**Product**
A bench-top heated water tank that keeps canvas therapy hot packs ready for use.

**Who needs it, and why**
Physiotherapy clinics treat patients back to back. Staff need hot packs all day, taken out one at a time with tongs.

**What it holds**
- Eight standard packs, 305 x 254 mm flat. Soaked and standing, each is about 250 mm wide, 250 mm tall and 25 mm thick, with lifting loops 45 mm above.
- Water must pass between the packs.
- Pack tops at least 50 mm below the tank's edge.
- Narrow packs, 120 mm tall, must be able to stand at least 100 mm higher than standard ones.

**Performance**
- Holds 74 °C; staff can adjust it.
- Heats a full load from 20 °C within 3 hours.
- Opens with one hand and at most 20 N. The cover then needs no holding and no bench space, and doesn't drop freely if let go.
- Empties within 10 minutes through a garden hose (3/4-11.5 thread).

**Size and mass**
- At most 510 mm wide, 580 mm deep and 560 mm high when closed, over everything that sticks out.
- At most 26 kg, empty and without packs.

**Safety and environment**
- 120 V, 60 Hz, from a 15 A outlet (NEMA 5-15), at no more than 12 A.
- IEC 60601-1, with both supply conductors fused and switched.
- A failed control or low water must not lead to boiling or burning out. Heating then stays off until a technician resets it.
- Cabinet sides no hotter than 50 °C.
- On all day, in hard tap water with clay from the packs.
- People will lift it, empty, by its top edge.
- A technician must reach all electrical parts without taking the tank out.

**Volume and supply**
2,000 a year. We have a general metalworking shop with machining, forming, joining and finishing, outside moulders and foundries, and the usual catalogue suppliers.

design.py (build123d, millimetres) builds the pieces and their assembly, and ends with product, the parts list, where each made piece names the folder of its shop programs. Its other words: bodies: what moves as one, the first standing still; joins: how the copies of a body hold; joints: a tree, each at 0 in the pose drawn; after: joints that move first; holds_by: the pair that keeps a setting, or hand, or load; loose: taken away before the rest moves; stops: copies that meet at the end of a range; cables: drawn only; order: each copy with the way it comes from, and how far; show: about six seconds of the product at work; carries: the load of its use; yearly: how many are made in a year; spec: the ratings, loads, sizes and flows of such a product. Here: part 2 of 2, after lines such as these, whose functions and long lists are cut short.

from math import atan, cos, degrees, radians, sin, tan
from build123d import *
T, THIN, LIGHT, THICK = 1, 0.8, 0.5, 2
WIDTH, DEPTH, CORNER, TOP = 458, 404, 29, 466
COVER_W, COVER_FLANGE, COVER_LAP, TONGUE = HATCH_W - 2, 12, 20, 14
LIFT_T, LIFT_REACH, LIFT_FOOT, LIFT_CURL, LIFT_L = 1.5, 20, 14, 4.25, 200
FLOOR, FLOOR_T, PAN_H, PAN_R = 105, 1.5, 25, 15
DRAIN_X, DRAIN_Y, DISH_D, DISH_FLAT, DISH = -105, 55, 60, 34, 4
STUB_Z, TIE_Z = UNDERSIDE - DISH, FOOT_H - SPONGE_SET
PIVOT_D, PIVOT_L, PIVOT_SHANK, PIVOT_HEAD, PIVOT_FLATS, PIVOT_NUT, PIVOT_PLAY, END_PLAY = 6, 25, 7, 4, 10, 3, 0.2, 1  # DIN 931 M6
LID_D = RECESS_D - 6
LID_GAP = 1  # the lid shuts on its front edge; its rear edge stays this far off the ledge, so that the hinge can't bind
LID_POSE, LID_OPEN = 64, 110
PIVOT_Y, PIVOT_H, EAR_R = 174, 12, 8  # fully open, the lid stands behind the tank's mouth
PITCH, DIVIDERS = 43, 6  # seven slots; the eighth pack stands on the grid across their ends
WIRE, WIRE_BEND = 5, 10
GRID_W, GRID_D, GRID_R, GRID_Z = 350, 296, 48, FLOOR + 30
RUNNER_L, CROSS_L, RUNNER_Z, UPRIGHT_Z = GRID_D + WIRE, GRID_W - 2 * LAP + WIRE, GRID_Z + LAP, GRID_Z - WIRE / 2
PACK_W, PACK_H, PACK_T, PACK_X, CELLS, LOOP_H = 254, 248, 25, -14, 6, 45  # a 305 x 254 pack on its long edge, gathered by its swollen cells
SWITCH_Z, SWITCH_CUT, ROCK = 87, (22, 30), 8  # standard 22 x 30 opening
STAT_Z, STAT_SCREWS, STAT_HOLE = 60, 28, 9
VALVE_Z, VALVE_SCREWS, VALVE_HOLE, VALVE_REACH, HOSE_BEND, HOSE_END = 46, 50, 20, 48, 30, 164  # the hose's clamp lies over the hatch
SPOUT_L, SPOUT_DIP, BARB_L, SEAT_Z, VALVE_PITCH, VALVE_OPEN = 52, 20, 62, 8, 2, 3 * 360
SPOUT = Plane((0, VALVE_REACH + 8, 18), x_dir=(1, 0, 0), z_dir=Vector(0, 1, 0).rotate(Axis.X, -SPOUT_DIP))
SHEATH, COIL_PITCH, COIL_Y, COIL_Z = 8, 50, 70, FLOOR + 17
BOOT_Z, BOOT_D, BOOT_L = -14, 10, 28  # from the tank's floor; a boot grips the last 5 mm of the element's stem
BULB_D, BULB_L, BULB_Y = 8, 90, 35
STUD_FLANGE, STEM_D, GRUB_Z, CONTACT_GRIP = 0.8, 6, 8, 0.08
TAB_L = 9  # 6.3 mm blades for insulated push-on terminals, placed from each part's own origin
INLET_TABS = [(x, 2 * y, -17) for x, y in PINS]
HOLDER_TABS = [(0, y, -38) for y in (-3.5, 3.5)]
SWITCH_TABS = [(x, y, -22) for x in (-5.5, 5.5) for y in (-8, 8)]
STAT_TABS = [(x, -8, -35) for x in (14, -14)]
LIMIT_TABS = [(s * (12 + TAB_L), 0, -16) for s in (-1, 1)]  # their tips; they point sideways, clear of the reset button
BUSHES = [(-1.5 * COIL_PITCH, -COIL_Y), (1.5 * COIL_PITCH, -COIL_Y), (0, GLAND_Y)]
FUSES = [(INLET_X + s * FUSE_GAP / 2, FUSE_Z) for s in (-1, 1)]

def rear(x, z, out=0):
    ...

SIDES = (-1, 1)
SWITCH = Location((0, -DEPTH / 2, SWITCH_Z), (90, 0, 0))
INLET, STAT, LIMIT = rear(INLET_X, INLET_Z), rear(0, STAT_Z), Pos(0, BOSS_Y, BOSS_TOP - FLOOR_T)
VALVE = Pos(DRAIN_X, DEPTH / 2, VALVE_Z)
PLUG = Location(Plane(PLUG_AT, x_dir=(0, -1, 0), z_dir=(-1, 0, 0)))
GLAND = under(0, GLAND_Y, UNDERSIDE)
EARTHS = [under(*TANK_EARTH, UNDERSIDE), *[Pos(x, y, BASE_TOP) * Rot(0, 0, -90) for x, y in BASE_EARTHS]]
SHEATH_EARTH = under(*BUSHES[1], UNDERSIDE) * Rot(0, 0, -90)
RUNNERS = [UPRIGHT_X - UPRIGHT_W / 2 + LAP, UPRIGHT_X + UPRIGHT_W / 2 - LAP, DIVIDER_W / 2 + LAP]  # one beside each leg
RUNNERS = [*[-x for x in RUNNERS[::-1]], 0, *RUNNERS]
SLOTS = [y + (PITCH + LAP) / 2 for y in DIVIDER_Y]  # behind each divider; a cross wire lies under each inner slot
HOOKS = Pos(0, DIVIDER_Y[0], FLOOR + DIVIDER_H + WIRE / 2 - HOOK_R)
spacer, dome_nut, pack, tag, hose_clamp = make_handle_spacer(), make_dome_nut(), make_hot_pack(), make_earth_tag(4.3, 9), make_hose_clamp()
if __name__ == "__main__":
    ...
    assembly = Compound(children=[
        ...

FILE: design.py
        *[Pos(PACK_X, y, RUNNER_Z + WIRE / 2) * pack for y in SLOTS],  # Hot pack
    ])


# Product

def copies(name, *numbers):
    return [f"{name}-{n}" for n in numbers or (1,)]


def put(name, *numbers, way=None, travel=30):
    return {"put": copies(name, *numbers), **({"from": way, "travel": travel} if way else {})}


def unit(names, way, travel):
    return {"put": names, "from": way, "travel": travel}

def made(name, finish="brushed stainless steel", **more):
    return {name: {"folder": name.lower().replace(" ", "_"), "material": STAINLESS, "finish": finish, **more}}


def bought(name, finish, material=None, grams=None, **more):
    given = {"finish": finish, "material": material, "grams": grams, **more}
    return {"bought": name, **{k: v for k, v in given.items() if v}}


def fastener(name, **more):
    return bought(name, "stainless steel", STAINLESS, **more)


def thread(male, d, pitch, z0, z1, x=0, y=0):
    return {"male": male, "d": d, "pitch": pitch, "from": [x, y, z0], "to": [x, y, z1]}


def terminal(place, x, y, z, way=(0, 0, -1)):
    """Where a wire ends, and the way in which it leaves."""
    at = (place * Pos(x, y, z)).position
    return at, (place * Pos(x, y, z) * Pos(*way)).position - at


def tips(place, tabs):
    return [terminal(place, x, y, z - TAB_L) for x, y, z in tabs]


def cable(d, finish, start, end, *via):
    points = [start[0], *map(Vector, via), end[0]]
    ways = [start[1], *[(b - a).normalized() for a, b in zip(points, points[2:])], -end[1]]
    return {"d": d, "finish": finish, "through": [["frame", list(p), list(w)] for p, w in zip(points, ways)]}


STAINLESS, SPRING_STAINLESS = "stainless steel 304", "stainless spring steel 301"
WOOL = "felt"
ABOVE, BELOW, FRONT, BACK = [0, 0, 1], [0, 0, -1], [0, -1, 0], [0, 1, 0]
TWO, FOUR, FIVE, SIX, SEVEN = (range(1, n + 1) for n in (2, 4, DIVIDERS - 1, DIVIDERS, len(RUNNERS)))
LID_UP, LID_DOWN = ([0, s * sin(radians(LID_POSE)), s * cos(radians(LID_POSE))] for s in (1, -1))
SHUT, SWING = -LID_POSE - degrees(atan(LID_GAP / (PIVOT_Y + LID_D / 2))), LID_OPEN - LID_POSE
STAT_NAME = "capillary thermostat 18-77 C, 120 V 20 A"
SWITCH_NAME = "rocker switch with lamp, double pole, 120 V 16 A"
VALVE_NAME = "drain valve 1/2 inch, EPDM washer, 5/8 inch barb, 3/4 hose thread"

inlet_l, inlet_n, inlet_e = tips(INLET, INLET_TABS)
(fuse_n_in, fuse_n_out), (fuse_l_in, fuse_l_out) = (tips(rear(x, z), HOLDER_TABS) for x, z in FUSES)
pole_n_out, pole_n_in, pole_l_out, pole_l_in = tips(SWITCH, SWITCH_TABS)
stat_in, stat_out = tips(STAT, STAT_TABS)
element_n, element_l = (terminal(Pos(x, y, FLOOR + BOOT_Z), 0, 0, -BOOT_L) for x, y in BUSHES[:2])  # at the boots' ends
limit_out, limit_in = (terminal(LIMIT, *tip, (s, 0, 0)) for tip, s in zip(LIMIT_TABS, SIDES))
earth_tank, earth_supply, earth_link = (terminal(place, 16, 0, STUD_FLANGE + 2.5, (1, 0, 0)) for place in EARTHS)
earth_sheath = terminal(SHEATH_EARTH, 22.5, 0, 2.5, (1, 0, 0))

product = {
    "name": "Hot pack heating tank",
    "yearly": 2000,
    "pieces": {
        **made("Housing"), **made("Base"), **made("Bottom cover"), **made("Rim"), **made("Lifting ledge"), **made("Drip shield"),
        **made("Tank wall"), **made("Tank floor"), **made("Drain stub"), **made("Tie bracket"), **made("Tie sleeve"), **made("Sheath clamp"),
        **made("Bulb clamp", material=SPRING_STAINLESS, flexible=True), **made("Lid"), **made("Lid liner"),
        **made("Left ear"), **made("Right ear"), **made("Hinge lug"), **made("Handle"), **made("Handle spacer"),
        **made("Rack frame"), **made("Rack runner"), **made("Rack cross wire"), **made("Rack divider"), **made("Rack upright"),
        **made("Left adapter"), **made("Right adapter"),
        **made("Inner insulation", "#e3c95f fabric", material=WOOL), **made("Outer insulation", "#e3c95f fabric", material=WOOL),
        "Weld nut": fastener("flanged barrel weld nut M5 x 6", threads=[thread(False, 5, 0.8, 0, 6)]),
        "Tie screw": fastener("long cross-recess pan head screw, M5 by 80", threads=[thread(True, 5, 0.8, 0, -80)]),
        "Tie washer": fastener("large plain washer 5.3 x 20 x 1.5"),
        "Sponge washer": bought("EPDM sponge washer 10 x 20 x 6", "black rubber", "foam"),
        "Cover screw": fastener("ISO7045 M5x10"),
        "Foot screw": fastener("ISO7045 M5x16"),
        "Pivot screw": fastener("hexagon bolt DIN 931, M6 by 25, with a plain shank", threads=[thread(True, PIVOT_D, 1, -PIVOT_SHANK, -PIVOT_L)]),
        "Pivot nut": fastener("ISO4035 M6"),  # two, locked against each other, with thread locker
        "Handle screw": fastener("ISO7045 M5x20"),
        "Thermostat screw": fastener("ISO7045 M4x6"),
        "Valve screw": fastener("ISO7045 M4x12"),
        "Washer": fastener("ISO7089 M5"),
        "Lock washer": fastener("toothed lock washer 4.3 x 8"),
        "Large lock washer": fastener("toothed lock washer 5.3 x 10"),
        "Set screw": fastener("ISO4026 M3x6"),
        "Limit nut": fastener("ISO10511 M4"),
        "Lock nut": fastener("ISO7040 M5"),
        "Nut": fastener("ISO4032 M4"),
        "Dome nut": fastener("DIN1587 M5"),
        "Bushing nut": fastener("ISO4035 M14x1.5"),
        "Holder nut": fastener("ISO4035 M12x1"),
        "Weld stud": fastener("weld stud M4x10", threads=[thread(True, 4, 0.7, STUD_FLANGE, 10)]),
        "Hose clamp": fastener("worm-drive hose clamp 16-27 x 9"),
        "Friction washer": bought("bronze thrust washer 6.2 x 13 x 1", "bronze", "phosphor bronze"),  # these also earth the lid
        "Disc springs": bought("disc spring washers DIN 2093 A12.5, five in series", "stainless steel", SPRING_STAINLESS),
        "Sealing washer": bought("NYLON M5", "white plastic", "PA6"),
        "Foot": bought("screw-on rubber foot 32 x 32 x 14 with steel washer", "black rubber", "rubber"),
        "Gasket": bought("silicone sealing washer 14 x 23 x 2", "red rubber", "silicone"),  # on the element's unheated ends, and on the gland
        "Terminal boot": bought("silicone boot for a 6.3 mm push-on terminal on a 7 mm stem", "red rubber", "silicone"),
        "Heating element": bought("tubular immersion heating element 120 V 1000 W", "stainless steel", "stainless steel 316", 260,
                                  threads=[thread(True, 14, 1.5, 0, -13, x, y) for x, y in BUSHES[:2]]),
        # Gland, bulb, capillary and thermostat are one sealed unit, listed apart as they are fixed apart
        "Capillary gland": fastener("capillary stuffing gland M14x1.5", threads=[thread(True, 14, 1.5, 0, -13)]),
        "Sensing bulb": bought("sensing probe 8 x 90 on the thermostat's capillary", "stainless steel", STAINLESS, 20),
        "High limit": bought("thermal cut-out 88 C, manual reset, 120 V 16 A", "black plastic", grams=10),  # trips before the bath boils
        "Thermostat": bought(STAT_NAME, "zinc steel", grams=80, threads=[thread(False, 4, 0.7, -T, -T - 7, s * STAT_SCREWS / 2) for s in SIDES]),
        "Thermostat stem": bought(STAT_NAME, "zinc steel", grams=5),
        "Knob": bought("knob 17 mm with brass bush, for a 6 mm stem", "black plastic", "ABS",
                       threads=[{"male": False, "d": 3, "pitch": 0.5, "from": [0, -STEM_D / 2, GRUB_Z], "to": [0, -7.5, GRUB_Z]}]),
        "Switch": bought(SWITCH_NAME, "black plastic", "PA6", 12),
        "Rocker": bought(SWITCH_NAME, "#3fae5a plastic", "PC", 3),
        "Power inlet": bought("snap-in mains inlet IEC 60320 C14, 15 A", "black plastic", "PA6", 10),
        "Cord connector": bought("IEC 60320 C13 connector of the cord set, 15 A", "grey plastic", "PVC", 35),
        "Plug": bought("hospital-grade mains plug NEMA 5-15P of the cord set, 125 V 15 A", "grey plastic", "PVC", 70),

        "Fuse holder": bought("panel fuse holder for 6.35 x 31.8, 20 A", "black plastic", "PBT-GF30 V0", 8,
                              threads=[thread(True, 12, 1, 0, -12), thread(False, 9, 1, 3, -5)]),
        "Fuse cap": bought("screw cap of the fuse holder", "black plastic", "PBT-GF30 V0", 2, threads=[thread(True, 9, 1, 3, -4)]),
        "Fuse": bought("ceramic time-delay fuse 6.35 x 31.8, 15 A 250 V", "white plastic", grams=3),
        "Earth terminal": bought("crimp ring terminal M4", "tin", "copper"),
        "Sheath terminal": bought("crimp ring terminal M14", "tin", "copper"),
        "Drain valve": bought(VALVE_NAME, "brass", "brass CW617N", 260, threads=[thread(False, 10, VALVE_PITCH, 26, 42, 0, VALVE_REACH)]),
        "Handwheel": bought(VALVE_NAME, "brass", "brass CW617N", 60, threads=[thread(True, 10, VALVE_PITCH, SEAT_Z + 4, 42)]),
        "Drain tube": bought("moulded 90 degree EPDM hose 15.9 x 22.2, for water to 125 C", "black rubber", "rubber EPDM", tube=22.2),
        "Hot pack": bought("canvas hot pack with bentonite filling", "#d9d2bd fabric", "fabric", 900, prop=True),
    },
    "bodies": {
        "frame": ["Housing-1"],
        "lid": ["Lid-1", "Lid liner-1", "Handle-1",
                *[c for name in ("Hinge lug", "Handle screw", "Handle spacer", "Sealing washer", "Dome nut") for c in copies(name, *TWO)]],
        "rocker": ["Rocker-1"],
        "knob": ["Thermostat stem-1", "Knob-1", "Set screw-1"],
        "handwheel": ["Handwheel-1"],
        "rack": ["Rack frame-1", *copies("Rack runner", *SEVEN, 8, 9), *copies("Rack cross wire", *FIVE), *copies("Rack divider", *SIX),
                 *copies("Rack upright", *range(1, 2 * DIVIDERS + 1)), *copies("Hot pack", 1, 3, 4, 5, 6)],
        "pack": ["Hot pack-2"],
        "left adapter": ["Left adapter-1"],
        "right adapter": ["Right adapter-1"],
    },

    "joins": [
        # TIG welds; the lid's corners are filled and its edges dressed
        ["Tank wall-1", "Tank floor-1", "weld"], ["Rim-1", "Tank wall-1", "weld"], ["Drain stub-1", "Tank floor-1", "weld"],
        ["Base-1", "Housing-1", "weld"], ["Lid liner-1", "Lid-1", "weld"], ["Left ear-1", "Rim-1", "weld"], ["Right ear-1", "Rim-1", "weld"],
        *[[c, "Lid-1", "weld"] for c in copies("Hinge lug", *TWO)],
        # Spot, stud, projection and cross-wire welds
        *[[c, "Tank floor-1", "weld"] for c in copies("Tie bracket", *TWO) + copies("Weld stud", *FOUR, 7)],
        *[[c, "Base-1", "weld"] for c in copies("Weld nut", 3, 4) + copies("Weld stud", 5, 6)],
        *[[c, "Housing-1", "weld"] for c in copies("Lifting ledge", *TWO) + copies("Drip shield", *TWO)],  # the ledges by TIG, along their lower edges
        *[[f"Weld nut-{n}", f"Tie bracket-{n}", "weld"] for n in TWO],
        *[[c, "Rack frame-1", "weld"] for c in copies("Rack runner", *SEVEN) + copies("Rack cross wire", *FIVE)],
        *[[c, r, "weld"] for c in copies("Rack cross wire", *FIVE) for r in copies("Rack runner", *SEVEN)],
        *[[c, r, "weld"] for c in copies("Rack divider", *SIX) for r in copies("Rack runner", 1, 7, 8, 9)],
        *[[f"Rack upright-{2 * n - k}", c, "weld"] for n in SIX for k, runners in ((1, (2, 3)), (0, (5, 6)))
          for c in (f"Rack divider-{n}", *copies("Rack runner", *runners))],
        # Spray adhesive holds the insulation, and foil tape closes its seams
        *[[c, "Tank wall-1", "glue"] for c in copies("Inner insulation", *TWO)],
        *[[c, inner, "glue"] for c in copies("Outer insulation", *TWO) for inner in copies("Inner insulation", *TWO)],
        ["Switch-1", "Housing-1", "snap"], ["Power inlet-1", "Housing-1", "snap"],
        ["Cord connector-1", "Power inlet-1", "press"],  # its sprung contacts grip the pins, and it pulls out by hand
        ["Bulb clamp-1", "Sensing bulb-1", "clamp"],
        *[[c, "Heating element-1", "press"] for c in copies("Terminal boot", *TWO)],  # stretched over the stems
        *[[c, "Drain tube-1", "clamp"] for c in copies("Hose clamp", *TWO)],
        ["Drain tube-1", "Drain stub-1", "press"], ["Drain tube-1", "Drain valve-1", "press"],  # stretched over the beads
        *[[c, r, "rests"] for c in copies("Hot pack", 1, 3, 4, 5, 6) for r in copies("Rack runner", 1, 3, 6)],
    ],
    "joints": [
        # Shut and fully open, the lid lies on its stops. The pivot nuts are set to a drag of 1.8 N m in all:
        # it holds the lid above 60 degrees and slows it below, and the handle lifts with 17 N.
        {"name": "lid", "type": "hinge", "on": "frame", "moves": "lid", "at": [0, PIVOT_Y, TOP + PIVOT_H], "axis": [-1, 0, 0],
         "range": [SHUT, SWING], "holds_by": ["Friction washer-1", "Hinge lug-1"]},
        {"name": "switch", "type": "hinge", "on": "frame", "moves": "rocker", "at": list(SWITCH.position), "axis": [-1, 0, 0],
         "range": [0, 2 * ROCK], "holds_by": ["Switch-1", "Rocker-1"]},
        {"name": "temperature", "type": "hinge", "on": "frame", "moves": "knob", "at": list(STAT.position), "axis": [0, -1, 0],
         "range": [-135, 135], "holds_by": ["Thermostat-1", "Thermostat stem-1"]},
        {"name": "drain", "type": "screw", "on": "frame", "moves": "handwheel", "at": [DRAIN_X, DEPTH / 2 + VALVE_REACH, VALVE_Z],
         "axis": ABOVE, "pitch": VALVE_PITCH, "range": [0, VALVE_OPEN]},
        *[{"name": name, "type": "slide", "on": on, "moves": name, "at": at, "axis": ABOVE, "range": [0, 800], "loose": True, "after": {"lid": SWING}}
          for name, on, at in (("rack", "frame", [0, 0, GRID_Z]), ("pack", "rack", [PACK_X, SLOTS[1], RUNNER_Z]),
                               ("left adapter", "rack", list(HOOKS.position)), ("right adapter", "rack", list(HOOKS.position)))],
    ],
    "stops": [
        {"joint": "lid", "at": SHUT, "between": ["Lid-1", "Rim-1"]},
        {"joint": "lid", "at": SWING, "between": ["Hinge lug-1", "Left ear-1"]},
        {"joint": "drain", "at": 0, "between": ["Handwheel-1", "Drain valve-1"]},
        {"joint": "rack", "at": 0, "between": ["Rack divider-1", "Tank floor-1"]},
        {"joint": "pack", "at": 0, "between": ["Hot pack-2", "Rack runner-3"]},
    ],
    "cables": [
        cable(8, "grey plastic", terminal(INLET, 0, 0, 50, ABOVE), terminal(PLUG, 0, 0, -77),
              (85, 305, 14), (0, 305, 4), (-122, 307, 4), (-164, 341, 4), (-153, 389, 4), (-36, 478, 4), (32, 568, 4), (109, 626, 4), (138, 665, 6), (122, 694, 14)),
        # Each live wire hangs lower than both its ends, so that drops fall off it
        # Line: inlet, fuse, high limit, switch, thermostat, element
        cable(3, "black plastic", inlet_l, fuse_l_in, (130, 140, 36)),
        cable(3, "black plastic", fuse_l_out, limit_in, (120, 60, 70), (50, -42, 86)),
        cable(3, "black plastic", limit_out, pole_l_in, (-40, -72, 88), (0, -130, 88)),
        cable(3, "black plastic", pole_l_out, stat_in, (0, -100, 55), (-14, 80, 40)),
        cable(3, "black plastic", stat_out, element_l, (45, 60, 40), (72, -45, 40)),
        # Neutral: inlet, fuse, switch, element
        cable(3, "white plastic", inlet_n, fuse_n_in, (100, 140, 36)),
        cable(3, "white plastic", fuse_n_out, pole_n_in, (75, 90, 72), (30, -40, 66), (6, -125, 76)),
        cable(3, "white plastic", pole_n_out, element_n, (-25, -130, 58), (-65, -92, 46)),
        # Earth: inlet to base, base to tank, tank to the element's sheath
        cable(3, "green plastic", inlet_e, earth_supply, (120, 120, 50), (148, 86, 44), (168, 86, 24)),
        cable(3, "green plastic", earth_link, earth_tank, (175, 30, 34), (168, 52, 72), (146, 70, 96)),
        cable(3, "green plastic", earth_sheath, earth_tank, (100, 10, 92), (138, 55, 95)),
        # Capillary, a liquid-filled tube that carries no current: bulb, gland, thermostat
        cable(1.5, "stainless steel", terminal(Pos(0, BULB_Y, COIL_Z), 0, BULB_L / 2, 0, BACK), terminal(GLAND, 0, 0, -13)),
        cable(1.5, "stainless steel", terminal(GLAND, 0, 0, 11, ABOVE), terminal(STAT, 0, 10, -T - 34), (0, 130, 38)),  # its dip sheds a leak at the gland
    ],
    "order": [
        put("Base"), put("Weld nut", 3, 4, way=ABOVE), put("Weld stud", 5, 6, way=ABOVE),         {"group": "walls", "steps": [
            put("Housing"), put("Lifting ledge", 1, way=[-1, 0, 0]), put("Lifting ledge", 2, way=[1, 0, 0]),
            put("Drip shield", 1, way=FRONT), put("Drip shield", 2, way=BACK)]}, unit(["@walls"], ABOVE, 80),
        put("Foot", *FOUR, way=BELOW), put("Foot screw", *FOUR, way=BELOW), put("Washer", *FOUR, way=ABOVE), put("Lock nut", *FOUR, way=ABOVE),
        put("Earth terminal", 2, 3, way=ABOVE), put("Lock washer", 3, 4, way=ABOVE), put("Nut", 3, 4, way=ABOVE),
        unit(["Switch-1", "Rocker-1"], FRONT, 40), put("Power inlet", way=BACK),
        put("Fuse holder", *TWO, way=BACK, travel=55), put("Holder nut", *TWO, way=FRONT, travel=55),
        put("Fuse", *TWO, way=BACK, travel=40), put("Fuse cap", *TWO, way=BACK),
        {"group": "tank", "steps": [
            put("Tank floor"), put("Drain stub", way=BELOW), put("Weld stud", 1, 7, way=ABOVE), put("Weld stud", 2, 3, 4, way=BELOW),
            *[step for n in TWO for step in (
                {"group": f"tie {n}", "steps": [put("Tie bracket", n), put("Weld nut", n, way=ABOVE)]}, unit([f"@tie {n}"], BELOW, 30))],
            put("Tank wall", way=ABOVE),
            {"group": "top", "steps": [put("Rim"), unit(["Left ear-1", "Right ear-1"], ABOVE, 30)]}, unit(["@top"], ABOVE, 30),
            # The bulb is fed through gasket, floor and nut, and the thermostat hangs on the capillary until it is fixed
            put("Gasket", 3, way=BELOW), put("Capillary gland", way=BELOW), put("Bushing nut", 3, way=ABOVE),
            put("Bulb clamp", way=ABOVE), put("Lock washer", 1, way=ABOVE), put("Nut", 1, way=ABOVE), put("Sensing bulb", way=BACK, travel=60),
            put("Gasket", *TWO, way=ABOVE), put("Heating element", way=ABOVE, travel=60),
            put("Sheath terminal", way=BELOW), put("Bushing nut", *TWO, way=BELOW),
            put("Sheath clamp", way=ABOVE), put("Lock washer", 7, way=ABOVE), put("Nut", 7, way=ABOVE),
            put("High limit", way=BELOW), put("Limit nut", *TWO, way=BELOW),
            put("Earth terminal", 1, way=BELOW), put("Lock washer", 2, way=BELOW), put("Nut", 2, way=BELOW),
            put("Inner insulation", 1, way=FRONT, travel=200), put("Inner insulation", 2, way=BACK, travel=200),
            put("Outer insulation", 1, way=[1, 0, 0], travel=220), put("Outer insulation", 2, way=[-1, 0, 0], travel=220),
            {"group": "hose", "steps": [put("Drain tube"), put("Hose clamp", 1, way=ABOVE), put("Hose clamp", 2, way=BACK)]}, unit(["@hose"], BELOW, 30)]},
        unit(["@tank"], ABOVE, TOP),
        put("Tie sleeve", *TWO, way=BELOW, travel=70), put("Sponge washer", *TWO, way=BELOW), put("Tie washer", *TWO, way=BELOW),
        put("Tie screw", *TWO, way=BELOW, travel=90),
        {"put": ["Thermostat-1", "Thermostat stem-1"], "path": [[0, -55, 0], [0, 0, -90]]},
        put("Lock washer", 8, 9, way=BACK), put("Thermostat screw", *TWO, way=BACK), put("Knob", way=BACK), put("Set screw", way=BELOW, travel=10),
        unit(["Drain valve-1", "Handwheel-1"], BACK, 70), put("Valve screw", *TWO, way=BACK),
        *[{"put": copies(name, 5, 6), "path": [[0, -50, 0], [0, 0, -70]]} for name in ("Lock washer", "Nut")],
        put("Terminal boot", *TWO, way=BELOW, travel=40),
        {"put": ["Bottom cover-1"], "path": [[0, TONGUE, 0], [0, 0, -30]]},  # once the harness is on
        put("Large lock washer", *TWO, way=BELOW), put("Cover screw", *TWO, way=BELOW),
        {"group": "rack", "steps": [
            put("Rack frame"), put("Rack cross wire", *FIVE, way=ABOVE), put("Rack runner", *SEVEN, way=ABOVE),
            *[step for n in SIX for step in (put("Rack divider", n, way=ABOVE, travel=40), put("Rack upright", 2 * n - 1, 2 * n, way=ABOVE, travel=40))],
            put("Rack runner", 8, 9, way=BELOW)]},
        unit(["@rack"], ABOVE, TOP), put("Left adapter", way=ABOVE), put("Right adapter", way=ABOVE), put("Hot pack", *SIX, way=ABOVE, travel=340),
        {"group": "lid", "steps": [
            put("Lid"), *[put("Hinge lug", n, way=[s, 0, 0]) for n, s in zip(TWO, SIDES)],
            put("Handle", way=LID_UP), put("Handle screw", *TWO, way=LID_UP), put("Handle spacer", *TWO, way=LID_DOWN),
            put("Lid liner", way=LID_DOWN), put("Sealing washer", *TWO, way=LID_DOWN), put("Dome nut", *TWO, way=LID_DOWN)]},
        unit(["@lid"], ABOVE, 40), put("Friction washer", 1, 2, way=BACK),
        *[step for n, s in zip(TWO, SIDES) for step in (
            put("Pivot screw", n, way=[s, 0, 0]), put("Friction washer", n + 2, way=[-s, 0, 0]),
            put("Disc springs", n, way=[-s, 0, 0]), put("Pivot nut", n, way=[-s, 0, 0]), put("Pivot nut", n + 2, way=[-s, 0, 0]))],
        put("Cord connector", way=BACK), put("Plug", way=ABOVE),
    ],
    "show": [
        {"move": {"lid": SHUT}, "seconds": 1.2}, {"move": {"switch": 2 * ROCK}, "seconds": 0.3}, {"light": True, "seconds": 0.5},
        {"move": {"temperature": 120}, "seconds": 0.6}, {"move": {"lid": SWING}, "seconds": 1.4},
        {"move": {"pack": 320}, "seconds": 1.2}, {"move": {"pack": 0}, "seconds": 1},
    ],
    "carries": [{"on": ["Tank floor-1"], "newtons": 400}, {"on": copies("Rack runner", *SEVEN), "newtons": 100}],
    "spec": {
        "size": [WIDTH + 2 * LIFT_REACH, None, None], "volts": 120, "watts": 1000, "hot": {"Heating element-1": 110},
        "flows": [{"of": "water", "bar": 0.03, "in": [DRAIN_X, DRAIN_Y, STUB_Z - 8],
                   "out": list((VALVE * Location(SPOUT) * Pos(0, 0, SPOUT_L - 8)).position),
                   "open": {"drain": VALVE_OPEN}, "shut": {"drain": 0}, "bore": 10}],
    },
}
